Small makers of sweets and food supplements buy their tablets from contract pressers and wait weeks for short runs. They need a rotary tablet press of their own. It stands in a dry, dusty production room at 15 to 30 °C and runs one shift a day on dry, non-corrosive powders.

The operator changes recipe several times a week. Weight is trimmed while the press runs, and the turret is turned by hand when setting up. Parts that hold powder must come off for washing. Fine powders trap air, and the tablets must not split because of it. A hard lump or a double fill must make the press give way and stop, not break. Nobody may reach moving tools.

The buyers already own ISO 18084 type B punches and dies: barrel 19 mm, length 133.6 mm, head 25.4 mm, die 30.16 x 22.23 mm. The first tablet is round, 10 mm across.

The maker is a general machine builder. It turns, mills, grinds, cuts gears, bends sheet and welds. It buys castings, forgings, extrusions, mouldings, printed parts, heat treatment, coatings and standard components.

| Target | Value |
|---|---|
| Yearly volume | 60 |
| Output | at least 80,000 tablets/h |
| Later tablets | up to 14 mm across |
| Pressing force, 14 mm tablet | at least 55 kN |
| Fill depth, set while running | 6 to 15 mm |
| Tablet edge thickness | 3 to 9 mm |
| Force at which it gives way | settable, 25 to 55 kN |
| Turret stops after the guard opens | within 0.5 s |
| Width x depth x height, guard shut | 900 x 950 x 2,100 mm |
| Mass, dry | at most 750 kg |
| Supply | 400 V three-phase with neutral, at most 2.5 kW |
| Switchgear enclosure | IP54 |

# The design

**Twenty-two tablets a second**

80,000 tablets/h is 22 a second, too fast for one punch, so the stations ride on a turret. I choose 16 on a 228.6 mm pitch circle. Neighbouring dies are then 44.6 mm apart, which leaves 14.4 mm of table between pockets. The target needs 83 rpm. I gear for 94.7 rpm.

I rate the main rolls at 64 kN, so that the overload release stays shut at 55 kN.

| Choice | Taken | Rejected, and why |
|---|---|---|
| Stations | 16 | 10 would need 133 rpm: 0.45 s a turn for every step, against 0.72 s |
| Force path | three pillars, one through the turret | A C-frame with a 100 mm square steel post 78 mm behind the rolls opens about 0.1 mm at 55 kN. From the same force no pillar stretches more than about 0.04 mm |
| Overload | disc springs | A shear pin can't be set and needs replacing. Hydraulics add a pump and oil near food |
| Turret drive | belt and worm | After a 2:1 belt, a 20-tooth pinion needs a 170-tooth ring for 83 rpm at 50 Hz: 425 mm at module 2.5, against a 284 mm turret |

**Keeping the force out of the pedestal**

The main rolls press at the rear. A centre pillar runs through the hollow spindle. With a column and a tie pillar, it holds the head down. With the precompression rolls pressing at the same moment, moments about the three give 28, 13 and 33 kN. The tie pillar's thread relief, 25.1 mm across, carries 32.8 kN / 495 mm² = 66 MPa. The worm box's floor, drawn for 19 kN, has to be reworked for the centre pillar's 28 kN. The pedestal below carries weight, not pressing force, so it can be a hollow casting.

**A lower roll that can give way**

The lower roll sits in a beam, 145 mm from a screw jack and 160 mm from a spring-held rod in the column. At 64 kN the jack carries 64 x 160/305 = 33.6 kN and the rod 30.4 kN. The beam's weakest section, through the 45 mm pin bore, sees about 166 MPa, so it is 42CrMo4.

The jack travels 15.2 mm, which moves the roll 8 mm. Its Tr28x5 thread has a lead angle of 3.6°, under the 5.9° friction angle at an assumed 0.1, and so holds its setting. Thirty-six 80 x 41 x 5 discs hold the rod. A handwheel on top sets their preload. When overloaded, the rod sinks up to 11 mm and the roll 5.2 mm, just more than the tablet's edge thickness as set, 5 mm. For a whole 9 mm tablet, rod travel and springs have to be worked out anew. A sensor then stops the drive.

**Filling, trimming, letting air out**

Two paddles push powder into the dies, because at top speed a die spends only 74° / 568°/s = 0.13 s under the slot. The feeder stands 0.08 mm above the die table.

Cams draw the lower punch 19 mm down, so the die overfills even at the deepest setting. The weight cam then lifts the punch and the surplus is scraped off. A dial outside the guard moves this cam 0.5 mm a turn. Two 76 mm rolls, rated at 9.8 kN, press out air 67.5° before the main rolls. A hard lump reaches them first, and nothing there gives way. Before the first press is sold, the lower one needs a sprung mount and a switch that stops the drive; force, travel and room in the cam plate have to be worked out.

**Turning and stopping the turret**

A 1.5 kW, 1,420 rpm motor drives through 80:160 pulleys and a 4:42 worm. At 70 Hz the turret makes 1,420 x 1.4 / 21 = 94.7 rpm. About 126 N m is left there, or 49 J a tablet. A force rising steadily to 55 kN over 1.5 mm takes 41 J.

A cone clutch frees the worm for hand turning. Its 500 N spring gives about 46 N m at an assumed friction of 0.3. The 20 N m motor brake puts at most 40 N m on it. As the lining wears, the cone moves up to 3 mm and the spring relaxes at 37 N/mm. That leaves about 36 N m, so it needs a stronger spring, or a worn clutch may slip under full braking.

The brake stops the turret only while the clutch is engaged. With it open the tools coast on, so before release the door needs a locking switch that lets go only once two sensors on the turret find it standing, because a dead one would say the same. Their places, the relay that reads the sensors and its room on the rail have to be worked out. The model still lacks this lock and its two sensors, as well as the lower precompression roll's sprung mount and switch.

**Sixty machines a year**

This volume pays for patterns, not for dies or moulds.

| Pieces | Material | Process, and what it asks |
|---|---|---|
| Pedestal, table, gear housings, neck | cast iron | sand cast, the largest on foam patterns; draft, 3 mm stock on machined faces |
| Head, cam plate, turret, upper guide | ductile iron | cast; all 16 guides bored in one set-up |
| Die table | stainless 420 | turned; pockets bored in one set-up, so it is a separate ring |
| Roll beam | 42CrMo4 | milled; cutter radii in the slots |
| Spindle, centre pillar, jack screw, roll pins | 42CrMo4 | turned; undercuts where seats are ground |
| Column, tie pillar | C45 | turned |
| Worm shaft | 16MnCr5 | turned, case-hardened, ground |
| Rolls, punches, dies | tool steel O1 | turned, hardened, ground |
| Ejection and weight cams | tool steel O1 | milled |
| Other punch cams | CuAl10; pull-down cam ductile iron | milled |
| Worm wheels, feeder body | CuSn12 | turned with teeth cut; body cast and milled |
| Hopper | stainless 304 | spun, welded, polished |
| Chute | stainless 304 | laser cut, bent, welded |
| Covers, switchgear hood | DC01 sheet | punched or laser cut; hood folded |
| Handwheels | aluminium A356 | sand cast; drafted rims |
| Guard | 6063 tube, polycarbonate | sawn; routed |

Motors, belt, bearings, seals, disc springs, feet, hinges, interlock and switchgear are bought. So are screws, dowel pins and tube connectors.

**Building it from the floor up**

1. Feet, base plate, pedestal, motor, gear plate.
2. On the bench, the table receives spindle, worm box, centre pillar, clutch, jack and column. It is then lowered on.
3. Roll beam, tie pillar, lower cams; turret with dies and lower punches.
4. Upper cams with the upper punches hung on them, head with upper rolls, disc springs.
5. Feeder, guard frame, chute, hopper, panes, door.
6. Panel, hood, covers, oil.

**Checking against the brief**

| Target | Verdict |
|---|---|
| 60 a year | met: no piece needs a die-casting die or an injection mould |
| 80,000/h | met by gearing: 94.7 x 60 x 16 = 90,900/h; drive torque to be tested on real powders |
| Type B tooling | met: guides 19 mm with 0.04 mm play, die pockets 30.16 x 22.23 mm, cams drawn for 133.6 mm punches with 25.4 mm heads |
| 14 mm tablets | fit met: the feeder's relief over the raised punches is 16 mm wide and clears a 13.96 mm tip by (16 - 13.96)/2 = 1.02 mm a side, where 14 mm would leave only 0.02 mm. 6 mm of die wall remains at the lock groove, to be tested |
| 55 kN | rated 64 kN; head and table to be proof-loaded |
| Fill 6 to 15 mm | met: 5 to 17.5 mm, set while running |
| Edge thickness 3 to 9 mm | met: 2.4 to 10.3 mm unloaded, at 4 mm punch entry |
| Gives way at 25 to 55 kN | main rolls: about 19 to 64 kN from the disc springs' curve; to be tested. Precompression rolls: missed |
| Stop within 0.5 s | missed with the clutch open, where no brake acts; estimated 0.2 s with it engaged, to be tested, also with a worn clutch lining |
| Size | met: 750 x 830 x 1,870 mm |
| 750 kg | estimated 620 kg; to be weighed |
| 2.5 kW | met: 1.5 kW / 0.82 + 24 V x 3.4 A / 0.9 = 1.9 kW, efficiencies assumed |
| IP54 | gasketed hood and cable glands; to be tested |
| 15 to 30 °C | open: inside the hood an estimated 30 + 24 = 54 °C; the inverter's derating has to be worked out |
| No split tablets | to be tested |
| Washing | met: hopper, valve, feeder and chute come off with hand tools |
| Hand turning | met for empty dies: clutch open, 206 mm side handwheel; the pull while pressing has to be worked out |
| No reach to moving tools | missed while the tools coast with the clutch open; otherwise closed panes and interlocked door, openings to be tested |

**What stays open**

- 64 kN on a 10 mm punch is 821 MPa at the tip. The release must be set lower for small tablets, to a limit still to be asked of the buyers' punch maker.
- The main roll bearings would last about 880 h under constant 64 kN. Pressing loads them in pulses, so the real life has to be worked out from the force curve, then tested.
- At full release from the highest setting, each disc is squeezed 1.46 of its 1.7 mm, past the usual three quarters. The nut must stop at a lower preload, and the stack needs more discs to stay shut at 55 kN.
- The main worm wheel's teeth are milled with a ball cutter, an estimated 9.5 hours each. For 60 machines that is 570 hours a year, so a hob has to be priced before the first series.

design.py (build123d, millimetres) builds the pieces and their assembly, and ends with product, the parts list, where each made piece names the folder of its shop programs. Its other words: bodies: what moves as one, the first standing still; joins: how the copies of a body hold; joints: a tree, each at 0 in the pose drawn; stops: copies that meet at the end of a range; couples: gears, screws, belts and cables; followers: pushed along until they touch; springs: their two ends; order: each copy with the way it comes from, and how far; show: about six seconds of the product at work; yearly: how many are made in a year; spec: the ratings, loads, sizes and flows of such a product; drives: what moves each axis; tools: tool points with their payload; harnesses: wires and cables with their ends, holds and runs, cut to length; fills: oil, gas, sand, potting or vacuum in a vessel, not drawn. Part 1 of 7:

FILE: design.py
"""Rotary tablet press: 16 stations, single-sided, type B tooling. The turret axis is x = y = 0; the controls face -y."""

import functools
import math
from collections import namedtuple
from itertools import accumulate, cycle

from build123d import *


X, Y, Z = Vector(1, 0, 0), Vector(0, 1, 0), Vector(0, 0, 1)
HERE, ADD, CUT, KEEP = Location(), Mode.ADD, Mode.SUBTRACT, Mode.INTERSECT
BOTH = (-1, 1)
PLAY = 0.06  # a running fit, taken off the shaft
TIGHT = 0.04  # a press fit, added to the shaft
SEAT = 0.01  # k5 under a rolling bearing, added to the shaft
DOWEL = 0.02  # the undersize reamer for a dowel that is driven in
CAST_DRAFT, STOCK, CAST_R = 1.5, 3, 3  # of sand castings: draft, stock on faces that are machined, and inside corners
PLATE_EDGE, SHEET_EDGE, CAST_EDGE = 0.5, 0.3, 1.5  # the breaks on cut edges that a hand meets, and the bevel that is cast round a machined face
RING_LEAD, RING_LEAD_ANGLE = 1.6, 20  # ISO 3601-2: the lead-in of a bore or shaft end that an O-ring passes
RUN_OUT = 40  # the angle at which a cast lug runs out into its wall
QUENCH_R = 0.5  # the least inside corner of a piece that is hardened
NIPPLE_D, GREASE_D = 8, 6.8  # the grease nipples' thread, and its tap drill, which runs on as the grease way
UNDERCUT_R, UNDERCUT_W, UNDERCUT_SLOPE = 0.6, 3.2, 15  # the grinding wheel's run-out, as deep as its radius


def sin(angle):
    return math.sin(math.radians(angle))


def cos(angle):
    return math.cos(math.radians(angle))


def tan(angle):
    return math.tan(math.radians(angle))


def polar(r, angle, centre=(0, 0)):
    return centre[0] + r * cos(angle), centre[1] + r * sin(angle)


def at(x, y, z, way=Z):
    """A place whose own z points along way, and whose own y points up if it can."""
    return Plane((x, y, z), x_dir=X if abs(way.Z) == 1 else Z.cross(way), z_dir=way).location


def radial(r, angle, z, centre=(0, 0)):
    return at(*polar(r, angle, centre), z, Vector(*polar(1, angle)))


def corners(x, y):
    return [(-x, -y), (x, -y), (x, y), (-x, y)]


# ---- Base and pedestal
BASE_W, BASE_D, BASE_T, BASE_R, BASE_Z = 710, 610, 10, 60, 165
FEET, FOOT_D, FOOT_THREAD, FOOT_BOSS_H = corners(294, 244), 125, 20, 30
CORNER_X, CORNER_Y = 202, 163  # centres of the pedestal's round corners
PLINTH_R, SKIRT_R, SKIRT_Z, DRAFT, WALL = 77, 96, 212, 1.2, 15
FLOOR_Z, SEAM_Z, TRAY_Z, RIM_Z, TABLE_R = 185, 930, 972, 985, 82
OPENING_W, OPENING_Z = 310, (262, 765)
COVER_W, COVER_H, COVER_T, COVER_R, COVER_Z, NOTCH_R = 384, 640, 1.5, 40, 229, 39.5
LOUVRE_L, LOUVRE_W, LOUVRE_H, LOUVRE_PITCH = 200, 28, 9, 40
LOUVRES = [first + LOUVRE_PITCH * k for first, count in ((107, 4), (406, 3)) for k in range(count)]
PAD_Y, PAD_X, PAD_Z = -259.5, 172, (705, 888)
PANEL_T, LEGEND_T = 3, 1.5
RIB_AT, RIB_W, RIB_H, LEDGE_H = 174, 20, 14, 20  # ribs beside the openings, which take the covers' screws
COVER_SCREWS, COVER_KNOBS = [(0, 16), (0, COVER_H - 16), *[(s * RIB_AT, v) for s in BOTH for v in (84, 329)]], [(-55, 285), (-55, 530)]
TABLE_POCKETS = [(-238, -160, -165, -80), (-238, -160, -66, 15), (-146, -96, -180, -92), (62, 160, -184, -116), (156, 240, -38, 8), (26, 104, 140, 200)]
TABLE_DOWELS, DOWEL_DEPTH, DOWEL_FLOAT = [(0, s * (CORNER_Y + 66)) for s in BOTH], 17, 1.5  # the table takes the first in a hole and the second in a slot
TABLE_EYES, HEAD_EYES = [(0, -200), (0, 200)], [(41, -120), (-62, 20)]  # M16 and M12, for eye bolts

# ---- Turret and tooling: ISO 18084 type B
STATIONS, PITCH_R, DIE_TABLE_Z = 16, 114.3, 1304
PUNCH_L, BARREL_D, TABLET_D, CUP, PUNCH_PLAY = 133.6, 19, 10, 1, 0.04
HEAD_D, HEAD_FLAT_D, HEAD_DOME_R, HEAD_RIM, HEAD_ANGLE, NECK_D = 25.4, 9.6, 16, 5.2, 30, 15.8
DIE_D, DIE_H = 30.16, 22.23
DIE_TABLE_R, LOWER_GUIDE_R, UPPER_GUIDE_R = 142, 138, 135
TURRET_Z, LOWER_GUIDE_TOP, DIE_TABLE_T, UPPER_GUIDE_Z, UPPER_GUIDE_TOP, TURRET_TOP = 1188, 1241, 28, 1342, 1404, 1426
RETAINER_Z, BAND_W, TURRET_SCREW_R, GUIDE_SCREW_R, DIE_TABLE_FOOT = 1218, 5, 51, 74, DIE_TABLE_Z - DIE_TABLE_T
HUB_R, TURRET_BORE_R, TURRET_SEAT_D, TURRET_WEB, TURRET_SPIGOT = (88, 82), 62, 70, 27, (132, 4)
GUIDE_KEYWAY, DIE_GROOVE, NECK_END = (4.8, BARREL_D / 2 + 2), (DIE_H / 2 - 3, DIE_H / 2 + 3), 24
NECK_R, CAM_PLATE_Z, CAM_Z, CAM_PLATE_R, CAM_PLATE_BORE = 78, 1115, 1138, 146, 118
FELT_R, FELT_T, TROUGH_R = 96, 3, UPPER_GUIDE_R - 5
PUNCH_SEAL_D, PUNCH_SEAL_H, UPPER_SEAL_Z = 27, 4, 1353  # the upper seals stay on the barrels at the top of the stroke
GUIDE_DOWELS, NECK_DOWELS = [polar(GUIDE_SCREW_R, a) for a in (0, 120)], [polar(70, a) for a in (30, 210)]
TURRET_SHROUD_R, TURRET_SHROUD_Z, TURRET_SHROUD_H, TURRET_SHROUD_SPAN, TURRET_SHROUD_ANGLES = 145, 1158, 64, (-75, 75), (20, 172)
SHROUD_LUG_R, SHROUD_LUG_T, SHROUD_LUG_ANGLES = 160, 2, [middle + s * 37 for middle in TURRET_SHROUD_ANGLES for s in BOTH]
SPINDLE_Z, NECK_Z, NECK_FOOT_D, NECK_BORE, WHEEL_SEAT_D, PILLAR_D = 783, 968, 164, 102, 68, 45

# ---- Cams: (angle, height of the punch tip over the die table)
FILL, ENTRY, PRE_ENTRY, PRESS_DEPTH, PRE_DEPTH = 10, 4, 3, 9, 11  # the settings as drawn
FILL_RANGE = (5, 17.5)
WEIGHT_RANGE = (FILL - FILL_RANGE[1], FILL - FILL_RANGE[0])
EJECTION_CAM = [(-13.5, -0.8), (-7, 0.1), (6, 0.1), (58, -19), (63, -19)]  # it falls away as soon as the tablet is off
FILL_CAM = [(263, -19), (295, -19), (346, -0.8)]
PULL_DOWN_CAM = [(287, -19), (290, -19), (341, -0.8), (343, -0.8), (354, 1.8)]  # the lip over the heads
LIP_PLAY, TONGUE_R = 0.45, 111  # inside that radius, the fill cam runs on beside the weight cam's ramp
WEIGHT_CAM = [(214, -FILL - 8), (225, -FILL), (249, -FILL), (313, -FILL - 28)]  # flat from the feeder's slot to the scraper; under 1 g over the crest at the top speed
WEIGHT_SPAN = (WEIGHT_CAM[0][0], 281)
DWELL_RAIL = [(179, -18), (213, -18)]
BRIDGE_RAIL = [(117, -18), (134, -18), (142, -20)]  # its nose takes the heads off the precompression roll at every setting
LIFTING_CAM = [(10, 33), (12, 33), (80, -6.3), (119.8, -6.3)]
LOADING_CAM = [(-9.8, 33), (9.8, 33)]
DWELL_CAM = [(240.2, 33), (350, 33)]
LOWERING_CAM = [(120, -6.3), (172, -6.3), (238, 33), (240, 33)]
HOLD_DOWN_SPAN, PLUG_ANGLE, WEIGHT_ANGLE = (184, 240), 203, 255
TRACK_R, UPPER_CAM_R, UPPER_CAM_Z = (100, 127.5), (88, 104.5), 1408
WEIGHT_CAM_Z, WEIGHT_PITCH, WEIGHT_MODULE, WEIGHT_TEETH, WEIGHT_WHEEL_W = 1122, 2.5, 2, 20, 20  # a turn of the dial is 0.5 of the fill
DIAL_Z, DIAL_D, DIAL_H, DIAL_SKIRT, WEIGHT_ROD_D, ROD_SOCKET_D = 1000, 32, 28, (22, 10), 10, 10.2
BRACKET_FOOT, BRACKET_WINDOW, BRACKET_SIDES, WEIGHT_JOURNAL_D = 976, (1040, 1080), (-33, 24), 28
STEM_END, STEM_THREAD_END = 983 - WEIGHT_CAM_Z, 1022 - WEIGHT_CAM_Z
STEM_PIN_D, STEM_PIN_L = 4, 45
STEM_PIN_Z = BRACKET_WINDOW[1] - WEIGHT_RANGE[1] - STEM_PIN_D / 2  # the pin is read against the scale, and meets the bracket at the shallowest fill

# ---- Rolls, head and column
MAIN_ANGLE, ROLL_D, ROLL_W, ROLL_PIN_D, ECCENTRIC = 90, 178, 30, 45, 3
PRE_ANGLE, PRE_ROLL_D, PRE_ROLL_W, PRE_PIN_D, PRE_LUG_R, PRE_LUG_W = 157.5, 76, 20, 30, (124.5, 152), 56
MAIN_BEARING, PRE_BEARING, ROLL_SHOULDER_D = (ROLL_PIN_D, 100, 25), (PRE_PIN_D, 47, 18), 92  # NUP 309 and NA 4906-2RS
LOWER_ROLL_Z = DIE_TABLE_Z - PRESS_DEPTH - PUNCH_L - ROLL_D / 2
UPPER_ROLL_Z = DIE_TABLE_Z - ENTRY + PUNCH_L + ROLL_D / 2
PRE_ROLL_Z = (DIE_TABLE_Z - PRE_DEPTH - PUNCH_L - PRE_ROLL_D / 2, DIE_TABLE_Z - PRE_ENTRY + PUNCH_L + PRE_ROLL_D / 2)
BEAM_W, NOSE_X, NOSE_W, NOSE_R, ROLL_SLOT, SLOT_R, PRE_SLOT_DEPTH = 60, 115, 28, 22, 100, 10.5, 43
MAIN_FORCE, PRE_FORCE = 64000, 9800  # N, rated
HEAD_Z, HEAD_TOP, CROWN_Z, CROWN_TOP, CROWN_W = 1490, 1528, 1470, 1590, 96
COLUMN, COLUMN_D, HEAD_CORE_D = (160, PITCH_R), 96, 85
TIE, TIE_D, TIE_TOP, TIE_FLATS = (-95, 191), 50, CROWN_TOP, (46, 1150, 1180)
COLUMN_Z, ROD_STOP_Z, ROD_TRAVEL, STACK_Z, DISCS, DISC_H = 968, 1135, 11, 1191, 36, 5.8  # the travel lets the roll give way by a whole tablet
OVERLOAD_D, OVERLOAD_PITCH, OVERLOAD_RANGE = 16, 1.5, (-9, 21)  # the nut's thread and travel, for 64 to 19 kN at the roll
ROD_SHOULDER, ROD_END, NUT_THREAD_Z, NUT_SHOULDER, NUT_PIN_Z, NUT_TOP, NUT_SPIGOT_D = 47, 105, 33, 84, 100, 112, 38
STACK_TOP, POINTER_Z = STACK_Z + DISCS * DISC_H, (5, 6)
TOP_WHEEL_Z, TOP_WHEEL_D = 1652, 188

# ---- Drive
STARTS, LEAD_ANGLE, BACKLASH = 4, 20, 0.4
MAIN_MODULE, MAIN_TEETH, WORM_Z, WORM_L = 4, 42, 820, 80
JACK_MODULE, JACK_TEETH, JACK_Z, JACK_LEAD = 3, 32, 815, 5
WORM_Y = -MAIN_MODULE * (STARTS / sin(LEAD_ANGLE) + MAIN_TEETH / cos(LEAD_ANGLE)) / 2
JACK, JACK_PIN_D = (-145, PITCH_R), 20
THICKNESS_X = JACK[0] - JACK_MODULE * (STARTS / sin(LEAD_ANGLE) + JACK_TEETH / cos(LEAD_ANGLE)) / 2
WEIGHT_CENTRES = WEIGHT_MODULE * (STARTS / sin(LEAD_ANGLE) + WEIGHT_TEETH / cos(LEAD_ANGLE)) / 2
BOX_R, BOX_ROOM_R, BOX_Z, BOX_END, TAPER_X, TAPER_W, TAPER_D, SHIM_T = 112, 98, 745, 100, 72, 17.25, 62, 0.5
BOX_FLOOR, PILLAR_SEAT = 24, 30  # over the box's foot; the floor takes the centre pillar's pull of 19 kN
BOX_SPIGOT, JACK_SPIGOT = (208, 7), (124, 4)  # diameter and height of what centres each housing in the table
HOUSING_DOWELS = [polar(114, 93), polar(71, 199, JACK)]  # they set the worm box and the jack housing square
WHEEL_D, WHEEL_W, JACK_WHEEL_W, JACK_WORM_L = 191, 32, 24, 48
WORM_R = MAIN_MODULE * STARTS / sin(LEAD_ANGLE) / 2
JACK_R, JACK_ROOM_R, JACK_FOOT_Z, JACK_FLOOR_Z, JACK_SHANK_D, GUIDE_D, JACK_KEY_Z = 69, 57, 756, 788, 30, 50, 985
JACK_RANGE, JACK_THREAD_Z, JACK_NUT_Z, JACK_BOSS, JACK_BOSS_D = (-10.2, 5), (-35, 39), (-23, 25), (-60, 62), 56
JACK_TAIL_D, JACK_TAIL_END, JACK_SPOT_Z = 16, -85, JACK_FOOT_Z + 2  # the tail's shoulder and its nut end the travel on the housing's floor
KEY_SPOT_D, JACK_SLOT_FLOOR, JACK_NUT_PHASE = 17, 10.5, JACK_LEAD / JACK_TEETH / 2  # the wheel stands half a tooth on
TR_D, TR_PITCH_D, TR_CORE_D, TR_ROOT_D, TR_PLAY = 28, 25.5, 23, (22.5, 28.5), 0.15  # ISO 2904 Tr28x5; the roots of screw and nut
TR_CHAMFER = 3  # at both ends of the screw's thread, to below its root
KEY_FLOOR, WHEEL_KEYWAY = WHEEL_SEAT_D / 2 - 5.4, (20, WHEEL_SEAT_D / 2 + 2.7)  # DIN 6885-3
TAB_SLOT = (8, 30)  # DIN 5406: width, and floor over the axis
MOTOR_KEYWAY, CONE_KEYWAY = (8, 15.3), (8.1, 15.8)  # DIN 6885: width, and roof over the axis; the cone slides on its key
CAP_SEAL_Z, CAP_FLOOR_Z, PILLAR_SEAL_Z, O_RING_W, CIRCLIP_X = -4, -6, 22, 2.8, 152
CLUTCH_SPRING = {"wire": 4.5, "outer": 38, "active_coils": 3, "free_length": 45.5, "fitted_length": 32}
PULLEY_X, BELT_X, SMALL_PULLEY_D, LARGE_PULLEY_D, BELT_W, BELT_H, BELT_TOP = 120, 135, 80, 160, 13, 8, 3.3
MOTOR_X, MOTOR_Y, MOTOR_Z, MOTOR_H, MOTOR_RPM, MOTOR_NM = 112, -70, 306.5, 90, 1420, 10.09
MAINS_HZ, TOP_HZ = 50, 70  # the inverter gives the full torque up to the first, and the full power from there to the second
MOTOR_HOLES = [(-x, y) for x in (56, 181) for y in (-70, 70)]  # IEC 90L feet
MOTOR_STUDS = [(x - 8, y + MOTOR_Y) for x, y in corners(85, 108)]
CONE_X, CONE_R, CONE_ANGLE = (158, 176), 62, 12
FORK_X, FORK_Z, HANGER_T = 186, 745, (-6, 14)
FORK_SPRING_T, FORK_SPRING_W, FORK_SPRING_R, FORK_SPRING_PATH = 0.5, 22, 2, [(0, 0), (36, 0), (72, -8)]
CONE_FLANGE_X = FORK_X + 7  # 3 clear of the fork's pins, for the lining's wear
LEVER_X, LEVER_Z, LEVER_L, LEVER_LEAN, LEVER_SWING, CAM_THROW = 222, 705, 142, 12, 30, 29.1
LEVER_SPOT_D, LEVER_SPOT = 21, (0, 27, 37)  # the lock nut's seat on the hub
LEVER_SQUARE_Z, STOP_PIN_HOLE, CAM_NOSE = (26, 51), 5.985, polar(CAM_THROW, 183 - LEVER_SWING + LEVER_LEAN)
SIDE_WHEEL_D, SIDE_RIM_Z, FRONT_WHEEL_D = 206, (62, 94), 164

# ---- Feeder, hopper and chute
LOBE, LOBE_R, BRACKET_TOP, FOOT_TOP, LEDGE_R = (41, -189), 92, 1158, 1174, 172
PLATFORM_Z, FEEDER_Z, LID_Z, LID_TOP, FEEDER_FLOOR, STAND_EDGE = 1287, DIE_TABLE_Z + 0.08, 1322, 1334, 3, 1.5
GEAR_MODULE, GEAR_TEETH, GEAR_ARC_R, GEAR_Z, GEAR_W, GEAR_ROOM_D, GEAR_PLAY, FIRST_GEAR = 1.5, 38, 186, 1294, 9, 63, 0.1, -44
GEAR_STEP = 2 * math.degrees(math.asin(GEAR_MODULE * GEAR_TEETH / 2 / GEAR_ARC_R))
GEARS = [polar(GEAR_ARC_R, FIRST_GEAR - k * GEAR_STEP) for k in range(4)]
PADDLES, PADDLE_R, CHAMBER_R, FEEDER_R = GEARS[::3], 80, 82, 89
PADDLE_Z, PADDLE_SEAL_D, PADDLE_SQUARE, GEAR_JOURNAL_D = 13, 18, 9, 16
FEEDER_POSTS, SHROUD_R, SHROUD_T, SHROUD_SPAN = (20, 165, 270), 88, 1.2, (153, 392)
FEEDER_LUGS, MOTOR_SEAT = [(-119, -190), (230, -112)], (25.1, 3)
BLADE_R, BLADE_SPREAD, BLADE_TURN, BLADE_L, BLADE_H, BLADE_T, BLADE_GAP, BLADE_LAND, BLADE_BEVEL = 120, 62, 60, 62, 18, 2, 0.6, 0.5, 30
BLADE_SCREW_X, SCRAPER_T, LEAF_T, LEAF_BITE = 14, 3.8, 0.4, 0.3
TAIL_W, TAIL_T, TAIL_END = 16, 3, 200  # the scraper's tail
HOPPER, HOPPER_D, HOPPER_T, BOWL_H = (124, -170, 1790), 254, 1.2, 78
CONE_TILT, CONE_HALF, CONE_L, LIP_W, LIP_R = 14, 23, 280, 5, 2.5
WINDOW_Z, WINDOW_W, WINDOW_T = (95, 175), 22, 2
GATE_T, DRAIN_FLANGE_T = 3, 5
INLET, INLET_D, VALVE_Z, VALVE_ANGLE, VALVE_WAIST, VALVE_GRIP = (191, -170), 50, 1478, 235, (1496, 1504), (35, 43)
VALVE_R, VALVE_BORE_R = 33, 23
VALVE_GLAND_D, VALVE_GLAND = 11, (29, 31.4)  # the room of the spindle's O-ring, from the valve's axis
SPOUT_D, SPOUT_DROP, GATE_SPAN = 48, 35, 42
SPIGOT_Z, SPIGOT_L, SPIGOT_SEAL_Z = 1506, 35, 1514
ARM_ANGLE, ARM_REACH, ARM_Z, ARM_EYE_Z, ARM_SPOT_D, POST_SHOULDER = math.degrees(math.atan2(HOPPER[1], HOPPER[0])), 64, 1708, (102, 142), 25, 90
CHUTE_Y, CHUTE_T, CHUTE_START, CHUTE_SLOPE, DUST_BOX_X, DUST_BOX_Z = (-57, 5), 1.5, (145, 1300), 38, (186, 300), 1036

# ---- Guard
GUARD_X, GUARD_Y, GUARD_Z = (-212, 286), (-380, 306), (RIM_Z, 1675)
BAR, BAR_WALL, BAR_R, PANE_T, POST_Y = 30, 3, 2, 4, -6
LEFT, RIGHT = GUARD_X[0] + BAR / 2, GUARD_X[1] - BAR / 2
FRONT, REAR = GUARD_Y[0] + BAR / 2, GUARD_Y[1] - BAR / 2
LOW, HIGH = GUARD_Z[0] + BAR / 2, GUARD_Z[1] - BAR / 2
DOOR_BAR, DOOR_WALL, DOOR_FIN = 25, 2.5, 10
DOOR_LEFT, DOOR_FRONT = GUARD_X[0] + DOOR_BAR / 2, GUARD_Y[0] + DOOR_BAR / 2
DOOR_RIGHT, DOOR_REAR, DOOR_LOW, DOOR_HIGH = 227.5, -37.5, 1030.5, 1623.5
HINGE, HINGE_Z, CATCH_Z, HANDLE_Z, HANDLE_SPAN = (GUARD_X[0] - 7, -23), (1110, 1545), (1090, 1566), 1326, 94

# ---- Gear plate
GEAR_PLATE_T, GEAR_PLATE_FOOT = 5, 36
GEAR_PLATE_Y, GEAR_PLATE_W, GEAR_PLATE_TOP, RAIL_Z, RAIL_L, TERMINAL_W = 70, 300, 715, 390, 280, 6.2
DUCT_Z, DUCT_W, DUCT_H, DUCT_SLOT_PITCH = 495, 40, 60, 20
HOOD_W, HOOD_Z, HOOD_Y, HOOD_T, HOOD_SEAL_T = 294, (273, 712), (GEAR_PLATE_Y + 4, 234), 1.5, 6  # the hood shuts the switchgear in to IP54
HOOD_POSTS, HOOD_POST_AF = [(s * 134, z) for s in BOTH for z in (HOOD_Z[0] + 14, HOOD_Z[1] - 14)], 13
PLATE_GLANDS = {"Power": (-110, 529, 20, 8.8), "Motor": (-128, 453, 20, 8.5), "Control": (90, 610, 20, 9.8),  # x, z, thread, and the cable that it closes on
                "Brake": (5, 533, 16, 5.4), "Door": (20, 610, 16, 5), "Counter": (125, 560, 16, 5), "Overload": (55, 560, 16, 5)}
RAIL_UNITS = {"End stop": (9.5, 46, 30, 30, 24), "Breaker": (53.4, 85, 68, 45, 44), "Run relay": (27, 76, 80, 40, 72),  # width, height, depth, nose, shoulder
              "Power supply": (40, 125, 113, 110, 100), "Safety relay": (22.5, 100, 115, 80, 95), "Feeder controller": (22.5, 75, 100, 55, 80),
              **{f"{kind} terminals": (ways * TERMINAL_W, 47.7, 42, 33.4, 31.5) for kind, ways in (("Phase", 3), ("Mains", 3), ("Control", 6))}}
RAIL_ROW = ["End stop-1", "Breaker-1", "Phase terminals-1", "Run relay-1", "Power supply-1", "Safety relay-1", "Mains terminals-1", "Control terminals-1", "Feeder controller-1", "End stop-2"]
RAIL_EDGES = list(accumulate([RAIL_UNITS[copy.split("-")[0]][0] for copy in RAIL_ROW], initial=-127))
ON_ROW = {copy: Pos((left + right) / 2, 2) * at(0, GEAR_PLATE_Y, RAIL_Z, Y) for copy, left, right in zip(RAIL_ROW, RAIL_EDGES, RAIL_EDGES[1:])}

# ---- Where the pieces have their origins
ON_BASE, ON_SEAM, ON_TRAY, ON_CAMS = Pos(0, 0, BASE_Z), Pos(0, 0, SEAM_Z), Pos(0, 0, TRAY_Z), Pos(0, 0, CAM_Z)
ON_DIES, ON_UPPER_CAMS, ON_HEAD, ON_WHEEL = Pos(0, 0, DIE_TABLE_Z), Pos(0, 0, UPPER_CAM_Z), Pos(0, 0, HEAD_Z), Pos(0, 0, WORM_Z)
ON_COLUMN, ON_JACK, ON_HOPPER = Pos(*COLUMN, TRAY_Z), Pos(*JACK, JACK_Z), Pos(*HOPPER)
ON_WORM, ON_MOTOR = at(0, WORM_Y, WORM_Z, X), at(MOTOR_X, MOTOR_Y, MOTOR_Z + MOTOR_H, X)
ON_THICKNESS, ON_FRONT_BUSH = at(THICKNESS_X, PITCH_R, JACK_Z, -Y), at(THICKNESS_X, PAD_Y, JACK_Z, -Y)
ON_FRONT_WHEEL, ON_SIDE_WHEEL, ON_TOP_WHEEL = ON_FRONT_BUSH * Pos(0, 0, 12.5), ON_WORM * Pos(0, 0, 301), Pos(*COLUMN, TOP_WHEEL_Z)
LOCK_WAY = at(0, 0, 6, -X)  # across the front bush's flange
ON_SLEEVE = at(LEVER_X, -258, LEVER_Z, -Y)
ON_LEVER_HUB = ON_SLEEVE * Rot(0, 0, -LEVER_LEAN)
ON_LEVER = ON_LEVER_HUB * at(0, 27, 37, Y)
ON_FORK, ON_FORK_SPRING = at(FORK_X, WORM_Y, FORK_Z, X), at(FORK_X + HANGER_T[1], WORM_Y, SEAM_Z - 6, X) * Rot(0, 0, -90)
ON_LOWER_ROLL, ON_UPPER_ROLL = at(0, PITCH_R, LOWER_ROLL_Z, Y), at(0, PITCH_R, UPPER_ROLL_Z, Y)
ON_PRE_ROLLS = [radial(PITCH_R, PRE_ANGLE, z) for z in PRE_ROLL_Z]
THROW = Pos(ECCENTRIC, 0, 0)  # from a roll's axis to that of its eccentric pin
ON_WEIGHT = Pos(*polar(PITCH_R, WEIGHT_ANGLE)) * Rot(0, 0, -90)
ON_WEIGHT_WORM = at(ON_WEIGHT.position.X, ON_WEIGHT.position.Y - WEIGHT_CENTRES, DIAL_Z, -X)
ON_WEIGHT_DIAL = at(GUARD_X[0] - 1.5, ON_WEIGHT_WORM.position.Y, DIAL_Z, -X)
ON_WEIGHT_SCALE = ON_WEIGHT * at(20, BRACKET_SIDES[0], STEM_PIN_Z, -Y)
ROD_SOCKET_Z, ROD_END_Z = 34, ON_WEIGHT.position.X - ON_WEIGHT_DIAL.position.X + DIAL_H - 1
ON_PLUG = Rot(0, 0, PLUG_ANGLE) * Pos(PITCH_R, 0, CAM_PLATE_Z)
STATION_ANGLES = [(MAIN_ANGLE - 360 * k / STATIONS) % 360 for k in range(STATIONS)]
ON_STATIONS = [Rot(0, 0, a) * Pos(PITCH_R, 0, 0) for a in STATION_ANGLES]
GEAR_TURNS = accumulate(range(3), lambda last, k: 2 * FIRST_GEAR - (2 * k + 1) * GEAR_STEP - last + 180 / GEAR_TEETH, initial=0)  # a gap faces each tooth
ON_GEARS = [Pos(*centre, GEAR_Z + SHIM_T) * Rot(0, 0, angle) for centre, angle in zip(GEARS, GEAR_TURNS)]
ON_NOSES = [Rot(0, 0, FIRST_GEAR - 1.5 * GEAR_STEP + s * BLADE_SPREAD) * radial(0, s * BLADE_TURN, DIE_TABLE_Z, (BLADE_R, 0)) for s in (1, -1)]
ON_BLADE, ON_SCRAPER = ON_NOSES
ON_SCRAPER_PINS, ON_LEAF = [ON_SCRAPER * Pos(s * BLADE_SCREW_X, BLADE_H / 2) for s in BOTH], ON_SCRAPER * at(6, LID_Z - DIE_TABLE_Z, -12, Y)
ON_TURRET_SHROUDS, ON_SHROUD_LUGS = [Pos(0, 0, TURRET_SHROUD_Z) * Rot(0, 0, a) for a in TURRET_SHROUD_ANGLES], [Rot(0, 0, a) * Pos(SHROUD_LUG_R, 0, TURRET_SHROUD_Z) for a in SHROUD_LUG_ANGLES]
ON_SHROUD_PILLARS = [Pos(*polar(SHROUD_LUG_R, a), CAM_Z) for a in SHROUD_LUG_ANGLES]
ON_FEEDER_MOTOR = Pos(*GEARS[2], PLATFORM_Z - 6)
ON_CONE = ON_HOPPER * Rot(0, 180 - CONE_TILT, 0)
ON_SPOUT = at(270, HOPPER[1], 1526, Vector(cos(SPOUT_DROP), 0, -sin(SPOUT_DROP))) * Rot(0, 0, 8)
ON_VALVE, ON_ARM = radial(0, VALVE_ANGLE, VALVE_Z, INLET), Rot(0, 0, ARM_ANGLE) * Pos(0, 0, ARM_Z)
ON_VALVE_DISC = ON_VALVE * at(0, 0, 0, X)
ON_CHUTE, ON_SCALE = Pos(CHUTE_START[0], CHUTE_Y[0], CHUTE_START[1]), radial(COLUMN_D / 2 - 1.5, 0, 1412, COLUMN)
ON_DUST_BOX = Pos(DUST_BOX_X[0], CHUTE_Y[0], DUST_BOX_Z)
COVER_OUT = SKIRT_R - (COVER_Z - SKIRT_Z) * tan(DRAFT)
ON_COVERS = [radial(half + COVER_OUT, a, COVER_Z) * Rot(-DRAFT, 0, 0) for half, a in ((CORNER_X, 0), (CORNER_X, 180), (CORNER_Y, 90))]
ON_PAD = at(0, PAD_Y, PAD_Z[0], -Y)
FACE_Y = PAD_Y - PANEL_T - LEGEND_T
ON_START, ON_STOP, ON_SPEED = at(51, FACE_Y, 836, -Y), at(119, FACE_Y, 836, -Y), at(128, -252, 677, -Y)
ON_FAULT_LAMP, ON_RUN_LAMP, ON_FEEDER_SWITCH = at(-3, FACE_Y, 740, -Y), at(62, FACE_Y, 765, -Y), at(98, FACE_Y, 765, -Y)
ON_ISOLATOR, ON_INVERTER, ON_RAIL = at(-245, 262, 582, Y), at(-70, GEAR_PLATE_Y, 615, Y), at(0, GEAR_PLATE_Y, RAIL_Z, Y)
ISOLATOR_ENTRY, ENTRY_L = at(0, -77, 40, -Y), 40  # the M20 x 1.5 cable entry on its box, and how deep the terminals lie
ON_MAINS_GLAND = ON_ISOLATOR * ISOLATOR_ENTRY
ON_HINGES = [at(GUARD_X[0], HINGE[1], z, -X) for z in HINGE_Z]
ON_CATCHES = [at(RIGHT - BAR / 2, DOOR_FRONT, z, -X) for z in CATCH_Z]
ON_STRIKES = [at(DOOR_RIGHT + DOOR_BAR / 2, DOOR_FRONT, z, X) for z in CATCH_Z]
ON_HANDLE = at(DOOR_RIGHT, GUARD_Y[0], HANDLE_Z, -Y)
ON_DOOR_SWITCH, ON_DOOR_MAGNET = Pos(-169, -300, RIM_Z), at(DOOR_LEFT + DOOR_BAR / 2, -300, DOOR_LOW, X)
ON_COUNTER, ON_GLANDS = Pos(*polar(PITCH_R, -25), HEAD_TOP), [Pos(x, y, TRAY_Z) for x, y in ((220, 156), (-110, -205), (40, -205), (196, 208))]
ON_COUNTER_SENSOR = ON_COUNTER * Pos(0, 0, -1.2)  # its face stands 1.2 over the punches' heads
ON_DRAIN, ON_SIGHT_GLASS, ON_BREATHER = at(-75, 0, BOX_Z, -Z), radial(BOX_R + 4, 45, WORM_Z), Pos(*polar(92, 165), TRAY_Z)
ON_JACK_NIPPLE, ON_SENSOR = Pos(*polar(44, 235, JACK), TRAY_Z), radial(COLUMN_D / 2 - 1.5, 90, LOWER_ROLL_Z - 48, COLUMN)  # the rod's collar covers the sensor as it starts to sink
ON_DUCT, ON_PLATE_GLANDS = at(0, GEAR_PLATE_Y, DUCT_Z, Y), {name: at(x, GEAR_PLATE_Y - GEAR_PLATE_T, z, -Y) for name, (x, z, *_) in PLATE_GLANDS.items()}
MOTOR_GLAND, BRAKE_GLAND = at(0, 110, -134, -Z), at(49, 123, -107, X)  # on the motor's terminal box
ON_FRONT_WALL = radial(CORNER_Y + SKIRT_R - WALL, -90, SKIRT_Z) * Rot(-DRAFT, 0, 0)
ON_TIE_MOUNTS = [*[ON_FRONT_WALL * at(x, 470, 0, -Z) for x in (60, -70)], *[ON_PLATE_GLANDS[name] * Pos(0, 110) for name in ("Counter", "Overload")],
                 ON_FRONT_WALL * at(40, 676, 0, -Z), at(16, PAD_Y, 800, Y)]
ON_CLIPS = [*[radial((COLUMN_D - PLAY) / 2, 35, z, COLUMN) for z in (1405, 1266, 1128)], *[Pos(92, y, CROWN_TOP - 5) * Rot(0, 0, a) for y, a in ((152, 170), (74, 180))],
            radial(LEDGE_R, -82, (CAM_PLATE_Z + CAM_Z) / 2)]
CLIP_EYE = at(9, 0, 4, -Y)
ON_EARTH, ON_BOND, ON_FRAME_EARTH = at(105, GEAR_PLATE_Y, 294, Y), at(90, GEAR_PLATE_Y, 240, Y), at(-50, 125, FLOOR_Z)
STAY = polar(137, 233)

# ---- Screws: standard, thread, length, thickness that they clamp, and the places of their heads
# Those on pieces that turn, on the cams and in the powder's way are set with thread locker.
Screws = namedtuple("Screws", "standard d length grip places")
CAP, BUTTON, SUNK, GRUB = "ISO4762", "ISO7380", "ISO10642", "ISO4026"
THREAD_PITCH = {3: 0.5, 4: 0.7, 5: 0.8, 6: 1, 8: 1.25, 10: 1.5, 12: 1.75, 16: 2, 20: 2.5, 24: 3}
CLEARANCE = {3: 3.4, 4: 4.5, 5: 5.5, 6: 6.6, 8: 9, 10: 11, 12: 13.5, 16: 17.5}
CAP_HEAD = {3: (5.5, 2.5), 4: (7, 3), 5: (8.5, 4), 6: (10, 5), 8: (13, 6), 10: (16, 8), 12: (18, 10), 16: (24, 14)}
BUTTON_HEAD = {3: (5.7, 2), 4: (7.6, 2.5), 5: (9.5, 3), 6: (10.5, 4), 8: (14, 5), 12: (21, 8)}
SCREWS = {
    "Base screw": Screws(SUNK, 12, 30, BASE_T, [at(x, y, BASE_Z - BASE_T, -Z) for x, y in corners(215, 178)]),
    "Table screw": Screws(CAP, 16, 50, 24, [at(x, y, SEAM_Z + 24) for x, y in corners(240, 201)]),
    "Cover screw": Screws(BUTTON, 6, 10, COVER_T, [c * Pos(u, v, COVER_T) for c in ON_COVERS for u, v in COVER_SCREWS]),
    "Cover knob screw": Screws(BUTTON, 6, 12, COVER_T, [c * at(u, v, 0, -Z) for c in ON_COVERS[1:] for u, v in COVER_KNOBS]),
    "Panel screw": Screws(BUTTON, 4, 12, 4.5, [at(x, y, z, -Y) for x, y in ((-180, FACE_Y), (155, PAD_Y - PANEL_T)) for z in (728, 870)]),
    "Legend screw": Screws(BUTTON, 3, 5, LEGEND_T, [at(x, FACE_Y, z, -Y) for x, z in ((134, 861), (134, 745), (39, 741))]),
    "Motor bolt": Screws(CAP, 8, 30, 10, [at(MOTOR_X + x, MOTOR_Y + y, MOTOR_Z - 10, -Z) for x, y in MOTOR_HOLES]),
    "Pulley set screw": Screws(GRUB, 8, 10, 0, [ON_MOTOR * at(0, 25, 40, Y)]),
    "Neck screw": Screws(CAP, 10, 45, 26, [at(*polar(66, 45 + 90 * k), SEAM_Z + 12, -Z) for k in range(4)]),
    "Worm box screw": Screws(CAP, 12, 50, 28, [at(*polar(128, 90 * k), SEAM_Z + 28) for k in range(4)]),
    "Jack housing screw": Screws(CAP, 12, 50, 28, [at(*polar(72, 10 + 90 * k, JACK), SEAM_Z + 28) for k in range(4)]),
    "Jack key screw": Screws(CAP, 10, 12, 0, [radial(GUIDE_D / 2 - 2, 180, JACK_KEY_Z, JACK)]),
    "Column screw": Screws(CAP, 10, 45, 26, [at(*polar(40, 45 + 90 * k, COLUMN), SEAM_Z + 12, -Z) for k in range(4)]),
    "Hanger screw": Screws(CAP, 10, 45, 30, [at(FORK_X + sum(HANGER_T) / 2, WORM_Y + s * 35, SEAM_Z + 30) for s in BOTH]),
    "Fork spring screw": Screws(BUTTON, 4, 8, FORK_SPRING_T, [ON_FORK_SPRING * Pos(10, s * 5.5, FORK_SPRING_T) for s in BOTH]),
    "Bearing cap screw": Screws(CAP, 6, 20, 10, [at(s * (BOX_END + 10), *polar(38.5, 45 + 90 * k, (WORM_Y, WORM_Z)), s * X) for s in BOTH for k in range(4)]),
    "Steady screw": Screws(CAP, 5, 16, 8, [ON_WORM * Pos(*polar(31, 90 + 120 * k), 295) for k in range(3)]),
    "Sleeve screw": Screws(SUNK, 5, 20, 12, [ON_SLEEVE * Pos(*polar(35.5, 135 + 120 * k), 12) for k in range(3)]),
    "Front bush screw": Screws(SUNK, 5, 20, 12, [ON_FRONT_BUSH * Pos(*polar(32, 120 * k), 12) for k in range(3)]),
    "Thickness lock screw": Screws(GRUB, 6, 30, 0, [ON_FRONT_BUSH * LOCK_WAY * Pos(0, 0, (20 - PLAY) / 2 + 30)]),
    "Hub screw": Screws(CAP, 6, 12, 1.5, [ON_SIDE_WHEEL * Pos(0, 0, 77.5), ON_FRONT_WHEEL * Pos(0, 0, 60.5), ON_SLEEVE * Pos(0, 0, 52.5), ON_TOP_WHEEL * Pos(0, 0, 33.5)]),
    "Cam plate screw": Screws(CAP, 6, 25, 16, [at(*polar(70, 60 * k), CAM_PLATE_Z + 16) for k in range(6)]),
    "Stay screw": Screws(CAP, 6, 25, 16, [at(*STAY, CAM_PLATE_Z + 16)]),
    "Lower cam screw": Screws(CAP, 5, 25, 18, [at(*polar(PITCH_R + out, a), CAM_Z - 18, -Z) for out, a in ((0, -6), (0, 38), (0, 290), (0, 338), (-10, 190), (10, 190))]),
    "Bridge screw": Screws(CAP, 5, 25, 18, [at(*polar(90, a), CAM_Z - 18, -Z) for a in (121, 128)]),
    "Pull-down screw": Screws(CAP, 5, 25, 18, [at(*polar(135, a), CAM_Z - 18, -Z) for a in (292, 320, 348)]),
    "Plug screw": Screws(CAP, 5, 12, 5, [ON_PLUG * at(21, 0, -5, -Z)]),
    "Weight bracket screw": Screws(CAP, 8, 30, 14, [ON_WEIGHT * Pos(x, y, CAM_PLATE_Z + 14) for x, y in ((29, -16), (40, 10))]),
    "Weight worm screw": Screws(GRUB, 4, 10, 0, [ON_WEIGHT_WORM * at(WEIGHT_JOURNAL_D / 2 + 8, 0, 22, X)]),
    "Weight rod screw": Screws(GRUB, 5, 8, 0, [place * at(WEIGHT_ROD_D / 2 + 8, 0, z, X) for place, z in ((ON_WEIGHT_WORM, 44), (ON_WEIGHT_DIAL, 15))]),
    "Weight scale screw": Screws(BUTTON, 3, 6, 1.5, [ON_WEIGHT_SCALE * Pos(4, s * 16, 1.5) for s in BOTH]),
    "Eccentric set screw": Screws(GRUB, 8, 12, 0, [p * THROW * at(29, 0, 26, X) for p in ON_PRE_ROLLS]),
    "Entry clamp screw": Screws(CAP, 10, 30, 12, [ON_UPPER_ROLL * THROW * Pos(0, s * 38, CROWN_W / 2 + 12) for s in BOTH]),
    "Turret screw": Screws(CAP, 10, 45, TURRET_WEB, [at(*polar(TURRET_SCREW_R, 45 + 90 * k), TURRET_Z + TURRET_WEB) for k in range(4)]),
    "Guide screw": Screws(CAP, 8, 100, 85, [at(*polar(GUIDE_SCREW_R, 30 + 60 * k), DIE_TABLE_FOOT + 85) for k in range(6)]),
    "Upper cam screw": Screws(CAP, 5, 20, 10.5, [radial(98.5, a, TURRET_TOP + 14 if abs(a) == 5 else UPPER_CAM_Z + 7.5) for a in (30, 100, -5, 5, 260, 330, 140, 220)]),  # the loading cam's stand over the turret's rim
    "Cam body screw": Screws(CAP, 10, 55, HEAD_TOP - HEAD_Z, [at(s * 45, 0, HEAD_TOP) for s in BOTH]),
    "Hold-down screw": Screws(CAP, 6, 40, 31, [at(*polar(116, a), HEAD_Z + 31) for a in (194, 222)]),
    "Scale screw": Screws(BUTTON, 3, 6, 1.5, [ON_SCALE * Pos(0, s * 27, 1.5) for s in BOTH]),
    "Grease plug": Screws(BUTTON, 5, 6, 0, [radial(COLUMN_D / 2, a, z, COLUMN) for a, z in ((-51, 1327), (-12, 1293))]),  # for the disc springs
    "Feeder bracket screw": Screws(CAP, 10, 40, CAM_Z - CAM_PLATE_Z, [at(*polar(160, a), CAM_PLATE_Z, -Z) for a in (-86, -67, -46)]),
    "Feeder foot screw": Screws(CAP, 10, 30, FOOT_TOP - BRACKET_TOP, [at(131, -123, FOOT_TOP)]),
    "Feeder post screw": Screws(CAP, 8, 40, 27, [at(*polar(79, a, LOBE), FOOT_TOP - 27, -Z) for a in FEEDER_POSTS]),
    "Shroud screw": Screws(BUTTON, 5, 8, 1.2, [radial(89.2, a, z, LOBE) for a in FEEDER_POSTS[:2] for z in (1205, 1255)]),
    "Platform screw": Screws(SUNK, 6, 20, 7, [at(*polar(79, a, LOBE), GEAR_Z) for a in FEEDER_POSTS]),
    "Feeder motor screw": Screws(SUNK, 4, 20, 13, [at(*polar(16, 45 + 90 * k, GEARS[2]), GEAR_Z) for k in range(4)]),
    "Feeder clamp screw": Screws(CAP, 8, 30, 17, [at(*FEEDER_LUGS[1], PLATFORM_Z, -Z)]),
    "Lid screw": Screws(BUTTON, 5, 20, LID_TOP - LID_Z, [at(*polar(FEEDER_R, a, PADDLES[k]), LID_TOP) for k, a in ((0, 38), (0, -85), (1, 205), (1, 255), (1, 300))]),
    "Blade screw": Screws(BUTTON, 4, 8, BLADE_T, [ON_BLADE * Pos(s * BLADE_SCREW_X, 12, BLADE_T) for s in BOTH]),
    "Scraper spring screw": Screws(BUTTON, 3, 6, LEAF_T, [ON_LEAF * Pos(0, 0, LEAF_T)]),
    "Valve screw": Screws(BUTTON, 3, 5, 1.5, [ON_VALVE * at(0.75, 0, s * 11, X) for s in BOTH]),
    "Hopper screw": Screws(CAP, 8, 55, 40, [ON_ARM * Pos(ARM_REACH, 0, 142)]),
    "Chute screw": Screws(BUTTON, 6, 12, CHUTE_T, [at(172, y + s * CHUTE_T, (CAM_PLATE_Z + CAM_Z) / 2, s * Y) for s, y in zip(BOTH, CHUTE_Y)]),
    "Guard screw": Screws(CAP, 6, 16, BAR_WALL, [at(x, y, RIM_Z + BAR_WALL) for x, front in ((LEFT, -110), (RIGHT, -140)) for y in (front, 150)]),
    "Right pane screw": Screws(BUTTON, 5, 12, PANE_T, [at(GUARD_X[1] + PANE_T, y, z, X) for y, z in ((-312, HIGH), (-312, LOW + 3), (FRONT, 1330), (-32, HIGH), (242, HIGH), (-199, LOW + 3), (242, LOW + 3))]),
    "Rear pane screw": Screws(BUTTON, 5, 12, PANE_T, [at(x, GUARD_Y[1] + PANE_T, z, Y) for x in (-85, 159) for z in (LOW, HIGH)]),
    "Left pane screw": Screws(BUTTON, 5, 12, PANE_T, [at(GUARD_X[0] - PANE_T, y, z, -X) for y in (50, 235) for z in (LOW, HIGH)]),
    "Roof screw": Screws(BUTTON, 5, 12, PANE_T, [at(x, y, GUARD_Z[1] + PANE_T) for x in (-130, 200) for y in (FRONT + 5, REAR - 5)]),
    "Floor screw": Screws(BUTTON, 5, 12, PANE_T, [at(x, y, RIM_Z - PANE_T, -Z) for x, y in ((LEFT, -265), (-95, FRONT), (130, FRONT), (RIGHT, -265), (-130, REAR), (204, REAR))]),
    "Post hinge screw": Screws(SUNK, 5, 16, 6, [p * Pos(-15, s * 15, 6) for p in ON_HINGES for s in BOTH]),
    "Door hinge screw": Screws(SUNK, 5, 16, 6, [p * Pos(15, s * 15, 6) for p in ON_HINGES for s in BOTH]),
    "Handle screw": Screws(CAP, 6, 12, DOOR_WALL, [ON_HANDLE * at(0, s * HANDLE_SPAN / 2, -DOOR_WALL, -Z) for s in BOTH]),
    "Catch screw": Screws(SUNK, 4, 20, 13, [p * Pos(0, s * 21, 13) for p in ON_CATCHES for s in BOTH]),
    "Strike screw": Screws(SUNK, 4, 12, 3, [p * Pos(0, s * 10, 3) for p in ON_STRIKES for s in BOTH]),
    "Switch bracket screw": Screws(BUTTON, 4, 10, 2, [at(x, GUARD_Y[0] - 2, LOW - 3, -Y) for x in (-147, -122)]),
    "Door switch screw": Screws(BUTTON, 4, 10, 2, [ON_DOOR_SWITCH * at(0, s * 15, -2, -Z) for s in BOTH]),
    "Door magnet screw": Screws(BUTTON, 4, 30, 22, [ON_DOOR_MAGNET * Pos(s * 15, 0, 22) for s in BOTH]),
    "Gear plate screw": Screws(CAP, 8, 16, GEAR_PLATE_T, [at(s * 120, GEAR_PLATE_Y + 20, FLOOR_Z + GEAR_PLATE_T) for s in BOTH]),
    "Inverter screw": Screws(CAP, 4, 10, 5, [ON_INVERTER * Pos(x, y, 5) for x, y in corners(46.5, 65.5)]),
    "Rail screw": Screws(BUTTON, 5, 6, 1, [ON_RAIL * Pos(s * 80, 0, 1) for s in BOTH]),
    "Duct screw": Screws(BUTTON, 4, 6, 1.5, [ON_DUCT * Pos(s * 80, 0, 1.5) for s in BOTH]),
    "Clip screw": Screws(BUTTON, 4, 8, 1.5, [p * Pos(0, 0, 1.5) for p in ON_CLIPS]),
    "Earth stud": Screws(CAP, 6, 16, 0, [place * at(0, 0, -GEAR_PLATE_T, -Z) for place in (ON_EARTH, ON_BOND)]),
    "Hood post screw": Screws(BUTTON, 6, 16, 0, [at(x, GEAR_PLATE_Y - GEAR_PLATE_T, z, -Y) for x, z in HOOD_POSTS]),
    "Hood screw": Screws(BUTTON, 6, 12, HOOD_T, [at(x, HOOD_Y[1], z, Y) for x, z in HOOD_POSTS]),
    "End stop screw": Screws(GRUB, 4, 20, 0, [ON_ROW[f"End stop-{k}"] * Pos(0, 0, 19) for k in (1, 2)]),
    "Isolator screw": Screws(CAP, 5, 16, 5, [ON_ISOLATOR * Pos(-22, s * 65, 5) for s in BOTH]),
    "Frame earth screw": Screws(CAP, 6, 12, 1.5, [ON_FRAME_EARTH * Pos(0, 0, 1.5)]),
}


# ---- The other threads, in each piece's own coordinates, from the end where they start
def xyz(vector):
    return [round(v, 4) for v in vector]


def thread(male, d, pitch, z0, z1, place=HERE):
    return {"male": male, "d": d, "pitch": pitch, "from": xyz((place * Pos(0, 0, z0)).position), "to": xyz((place * Pos(0, 0, z1)).position)}


male, female = functools.partial(thread, True), functools.partial(thread, False)
G_QUARTER, G_HALF = (13.157, 1.337), (20.955, 1.814)  # ISO 228

PLANNED_THREADS = {
    "Foot boss": [female(FOOT_THREAD, 2.5, 0, FOOT_BOSS_H)],
    "Pedestal": [female(12, 1.75, 0, FLOOR_Z - BASE_Z, Pos(*centre)) for centre in MOTOR_STUDS],
    "Table": [female(30, 3.5, TRAY_Z - SEAM_Z, 0, Pos(*TIE)), female(12, 1.75, TRAY_Z - SEAM_Z, 0, Pos(*STAY)), female(*G_QUARTER, 0, -15, ON_SEAM.inverse() * ON_BREATHER),
              *[female(16, 1.5, 0, -12, ON_SEAM.inverse() * place) for place in ON_GLANDS]],
    "Worm box": [female(*G_HALF, 0, -18, ON_WHEEL.inverse() * ON_SIGHT_GLASS), female(*G_QUARTER, 0, -BOX_FLOOR, ON_WHEEL.inverse() * ON_DRAIN)],
    "Spindle": [male(65, 2, SPINDLE_Z - WORM_Z, -21)],
    "Centre pillar": [male(30, 3.5, -32, -1), male(36, 4, 38, 0, Pos(0, 0, HEAD_TOP - BOX_Z)), female(16, 2, 38, 14, Pos(0, 0, HEAD_TOP - BOX_Z))],
    "Lever hub": [female(12, 1.75, 0, -15, at(0, 27, 37, Y))],
    "Clutch lever": [male(12, 1.75, -15, 9), male(10, 1.5, LEVER_L + 20, LEVER_L + 3)],
    "Jack screw": [male(JACK_TAIL_D, 2, JACK_TAIL_END, JACK_SPOT_Z - JACK_Z)],
    "Column": [male(90, 2, 18, 0, Pos(0, 0, CROWN_TOP - TRAY_Z)), female(12, 1, 0, -16, ON_COLUMN.inverse() * ON_SENSOR)],
    "Column cap": [female(90, 2, 0, 16)],
    "Overload rod": [male(OVERLOAD_D, OVERLOAD_PITCH, ROD_END, ROD_SHOULDER + 3, Pos(0, 0, STACK_TOP - ROD_STOP_Z))],
    "Overload nut": [female(OVERLOAD_D, OVERLOAD_PITCH, NUT_THREAD_Z, NUT_THREAD_Z + 44)],
    "Tie pillar": [male(30, 3.5, SEAM_Z + 2 - TRAY_Z, -7), male(30, 3.5, 32, 0, Pos(0, 0, TIE_TOP - TRAY_Z))],
    "Head": [female(12, 1, 0, HEAD_Z - HEAD_TOP, ON_HEAD.inverse() * ON_COUNTER)],
    "Cam plate stay": [male(12, 1.75, -20, -3.5)],
    "Weight wheel": [female(20, WEIGHT_PITCH, -WEIGHT_WHEEL_W / 2, WEIGHT_WHEEL_W / 2)],
    "Weight stem": [male(20, WEIGHT_PITCH, STEM_END, STEM_THREAD_END)],
    "Hopper post": [male(16, 2, -20, -4)],
    "Gear plate": [female(PLATE_GLANDS[name][2], 1.5, 0, -GEAR_PLATE_T, ON_RAIL.inverse() * place) for name, place in ON_PLATE_GLANDS.items()],
}


# ---- Features. Each works on the piece that is being built.
def outline(points):
    """A face through (x, y) or (x, y, corner radius)."""
    with BuildSketch() as s:
        Polygon(*[p[:2] for p in points], align=None)
        for x, y, r in [p for p in points if len(p) == 3]:
            fillet(s.vertices().sort_by_distance((x, y, 0))[0], r)
    return s.sketch


def rounded(x0, x1, y0, y1, r):
    return outline([(x0, y0, r), (x1, y0, r), (x1, y1, r), (x0, y1, r)])


def link(a, ra, b, rb):
    """Two circles and the tangents between them."""
    way = math.degrees(math.atan2(b[1] - a[1], b[0] - a[0]))
    side = math.degrees(math.acos((ra - rb) / math.dist(a, b)))
    with BuildSketch() as s:
        with BuildLine():
            first = ThreePointArc(polar(ra, way + side, a), polar(ra, way + 180, a), polar(ra, way - side, a))
            second = ThreePointArc(polar(rb, way - side, b), polar(rb, way, b), polar(rb, way + side, b))
            Line(first @ 1, second @ 0)
            Line(second @ 1, first @ 0)
        make_face()
    return s.sketch


def sector(r0, r1, a0, a1, centre=(0, 0)):
    with BuildSketch() as s:
        with BuildLine():
            outer, inner = CenterArc(centre, r1, a0, a1 - a0), CenterArc(centre, r0, a0, a1 - a0)
            Line(outer @ 1, inner @ 1)
            Line(inner @ 0, outer @ 0)
        make_face()
    return s.sketch


def arc_slot(r, a0, a1, width, centre=(0, 0)):
    with BuildSketch() as s:
        with BuildLine(mode=Mode.PRIVATE):
            path = CenterArc(centre, r, a0, a1 - a0)
        SlotArc(path, width)
    return s.sketch


def disc(d):
    with BuildSketch() as s:
        Circle(d / 2)
    return s.sketch


def merged(r, shapes, without=()):
    """Shapes as one face, with the cutter's radius in its inside corners."""
    with BuildSketch() as s:
        for shape in shapes:
            add(shape)
        offset(amount=r)
        offset(amount=-r)
        for shape in without:
            add(shape, mode=CUT)
    return s.sketch


def hexagon(across):
    return outline([polar(across / 2 / cos(30), 60 * k) for k in range(6)])


def square(across):
    return outline(corners(across / 2, across / 2))


def prism(sketch, z0, z1, place=HERE, mode=ADD):
    extrude(place * Pos(0, 0, z0) * sketch, z1 - z0, dir=Plane(place).z_dir, mode=mode)


def block(x0, x1, y0, y1, z0, z1, place=HERE, mode=ADD):
    with Locations(place * Pos(x0, y0, z0)):
        Box(x1 - x0, y1 - y0, z1 - z0, align=Align.MIN, mode=mode)


def turn(profile, place=HERE, mode=ADD):
    """Revolves (r, z) or (r, z, corner radius) about the place's z."""
    revolve(place * (Plane.XZ * outline(profile)), Axis(place.position, Plane(place).z_dir), mode=mode)


def stepped(z, steps):
    points = []
    for d, to in steps:
        points, z = points + [(d / 2, z), (d / 2, to)], to
    return points


def broken(points, edge):
    """A profile with its two ends chamfered by edge, and its other outer corners by 0.5."""
    result = []
    for a, b, c in zip(*[map(Vector, points[k:]) for k in range(3)]):
        by = edge if 0 in (a.X, c.X) else min(edge, 0.5) * ((b - a).cross(c - b).Z > 0 and min(abs(b - a), abs(c - b)) > 0.9)
        result += [b + (other - b).normalized() * by for other in (a, c)] if by else [b]
    return [points[0], *[(p.X, p.Y) for p in result], points[-1]]


def rounds(z, *steps, place=HERE, edge=0):
    """Round steps (diameter, up to), rising from z."""
    turn(broken([(0, z), *stepped(z, steps), (0, steps[-1][1])], edge), place)


def bore(z, *steps, place=HERE, lead=(0, 0)):
    """A stepped bore; lead chamfers its two mouths."""
    (r0, z0), *middle, (r1, z1) = stepped(z, steps)
    low, high = [(r0 + lead[0], z0), (r0, z0 + lead[0])], [(r1, z1 - lead[1]), (r1 + lead[1], z1)]
    turn([(0, z0), *low[not lead[0]:], *middle, *high[not lead[1]:], (0, z1)], place, CUT)


def holes(profile, places):
    """One revolved hole at each place."""
    with BuildPart() as tool:
        turn(profile)
    with Locations(*places):
        add(tool.part, mode=CUT)


def groove(d, z0, z1, place=HERE, corner=()):
    turn([(d / 2, z0, *corner), (d / 2 + 3, z0), (d / 2 + 3, z1), (d / 2, z1, *corner)], place, CUT)


def o_ring_groove(bore_d, z, place=HERE):
    """For a 2 mm cord, squeezed by a fifth."""
    groove(bore_d - 3.2, z - O_RING_W / 2, z + O_RING_W / 2, place)


def ring_lead(d):
    """The lead-in for an O-ring, as (r, z) from a bore's mouth inward."""
    return [(d / 2 + RING_LEAD * tan(RING_LEAD_ANGLE), 0), (d / 2, RING_LEAD)]


def lead_in(d, mouths):
    mouth, throat = ring_lead(d)
    holes([(0, -1), (mouth[0], -1), mouth, throat, (0, RING_LEAD)], mouths)


def lead_on(d, z):
    """The lead-in on a shaft's lower end, at z."""
    turn([*[(d - r, z + up) for r, up in ring_lead(d)], (d / 2, z)], mode=CUT)


def undercut(d, z, side, place=HERE):
    """Where a ground seat, which lies to that side of z, meets its shoulder."""
    floor, end = d / 2 - UNDERCUT_R, z + side * UNDERCUT_W
    run = side * UNDERCUT_R / tan(UNDERCUT_SLOPE)
    turn([(floor, z, UNDERCUT_R), (floor, end - run), (d / 2 + UNDERCUT_R, end + run), (d / 2 + UNDERCUT_R, z)], place, CUT)


def round_shoulder(built, z, r):
    """Rounds the inside corner where a turned step stands on the face at z."""
    fillet(built.edges().filter_by_position(Axis.Z, z - 0.1, z + 0.1).sort_by(SortBy.LENGTH)[0], r)


def break_edges(built, by, axis=Axis.Z, sides=(0, -1)):
    """Chamfers a flat piece's outline."""
    faces = built.faces().sort_by(axis)
    chamfer([edge for k in sides for edge in faces[k].outer_wire().edges()], by)
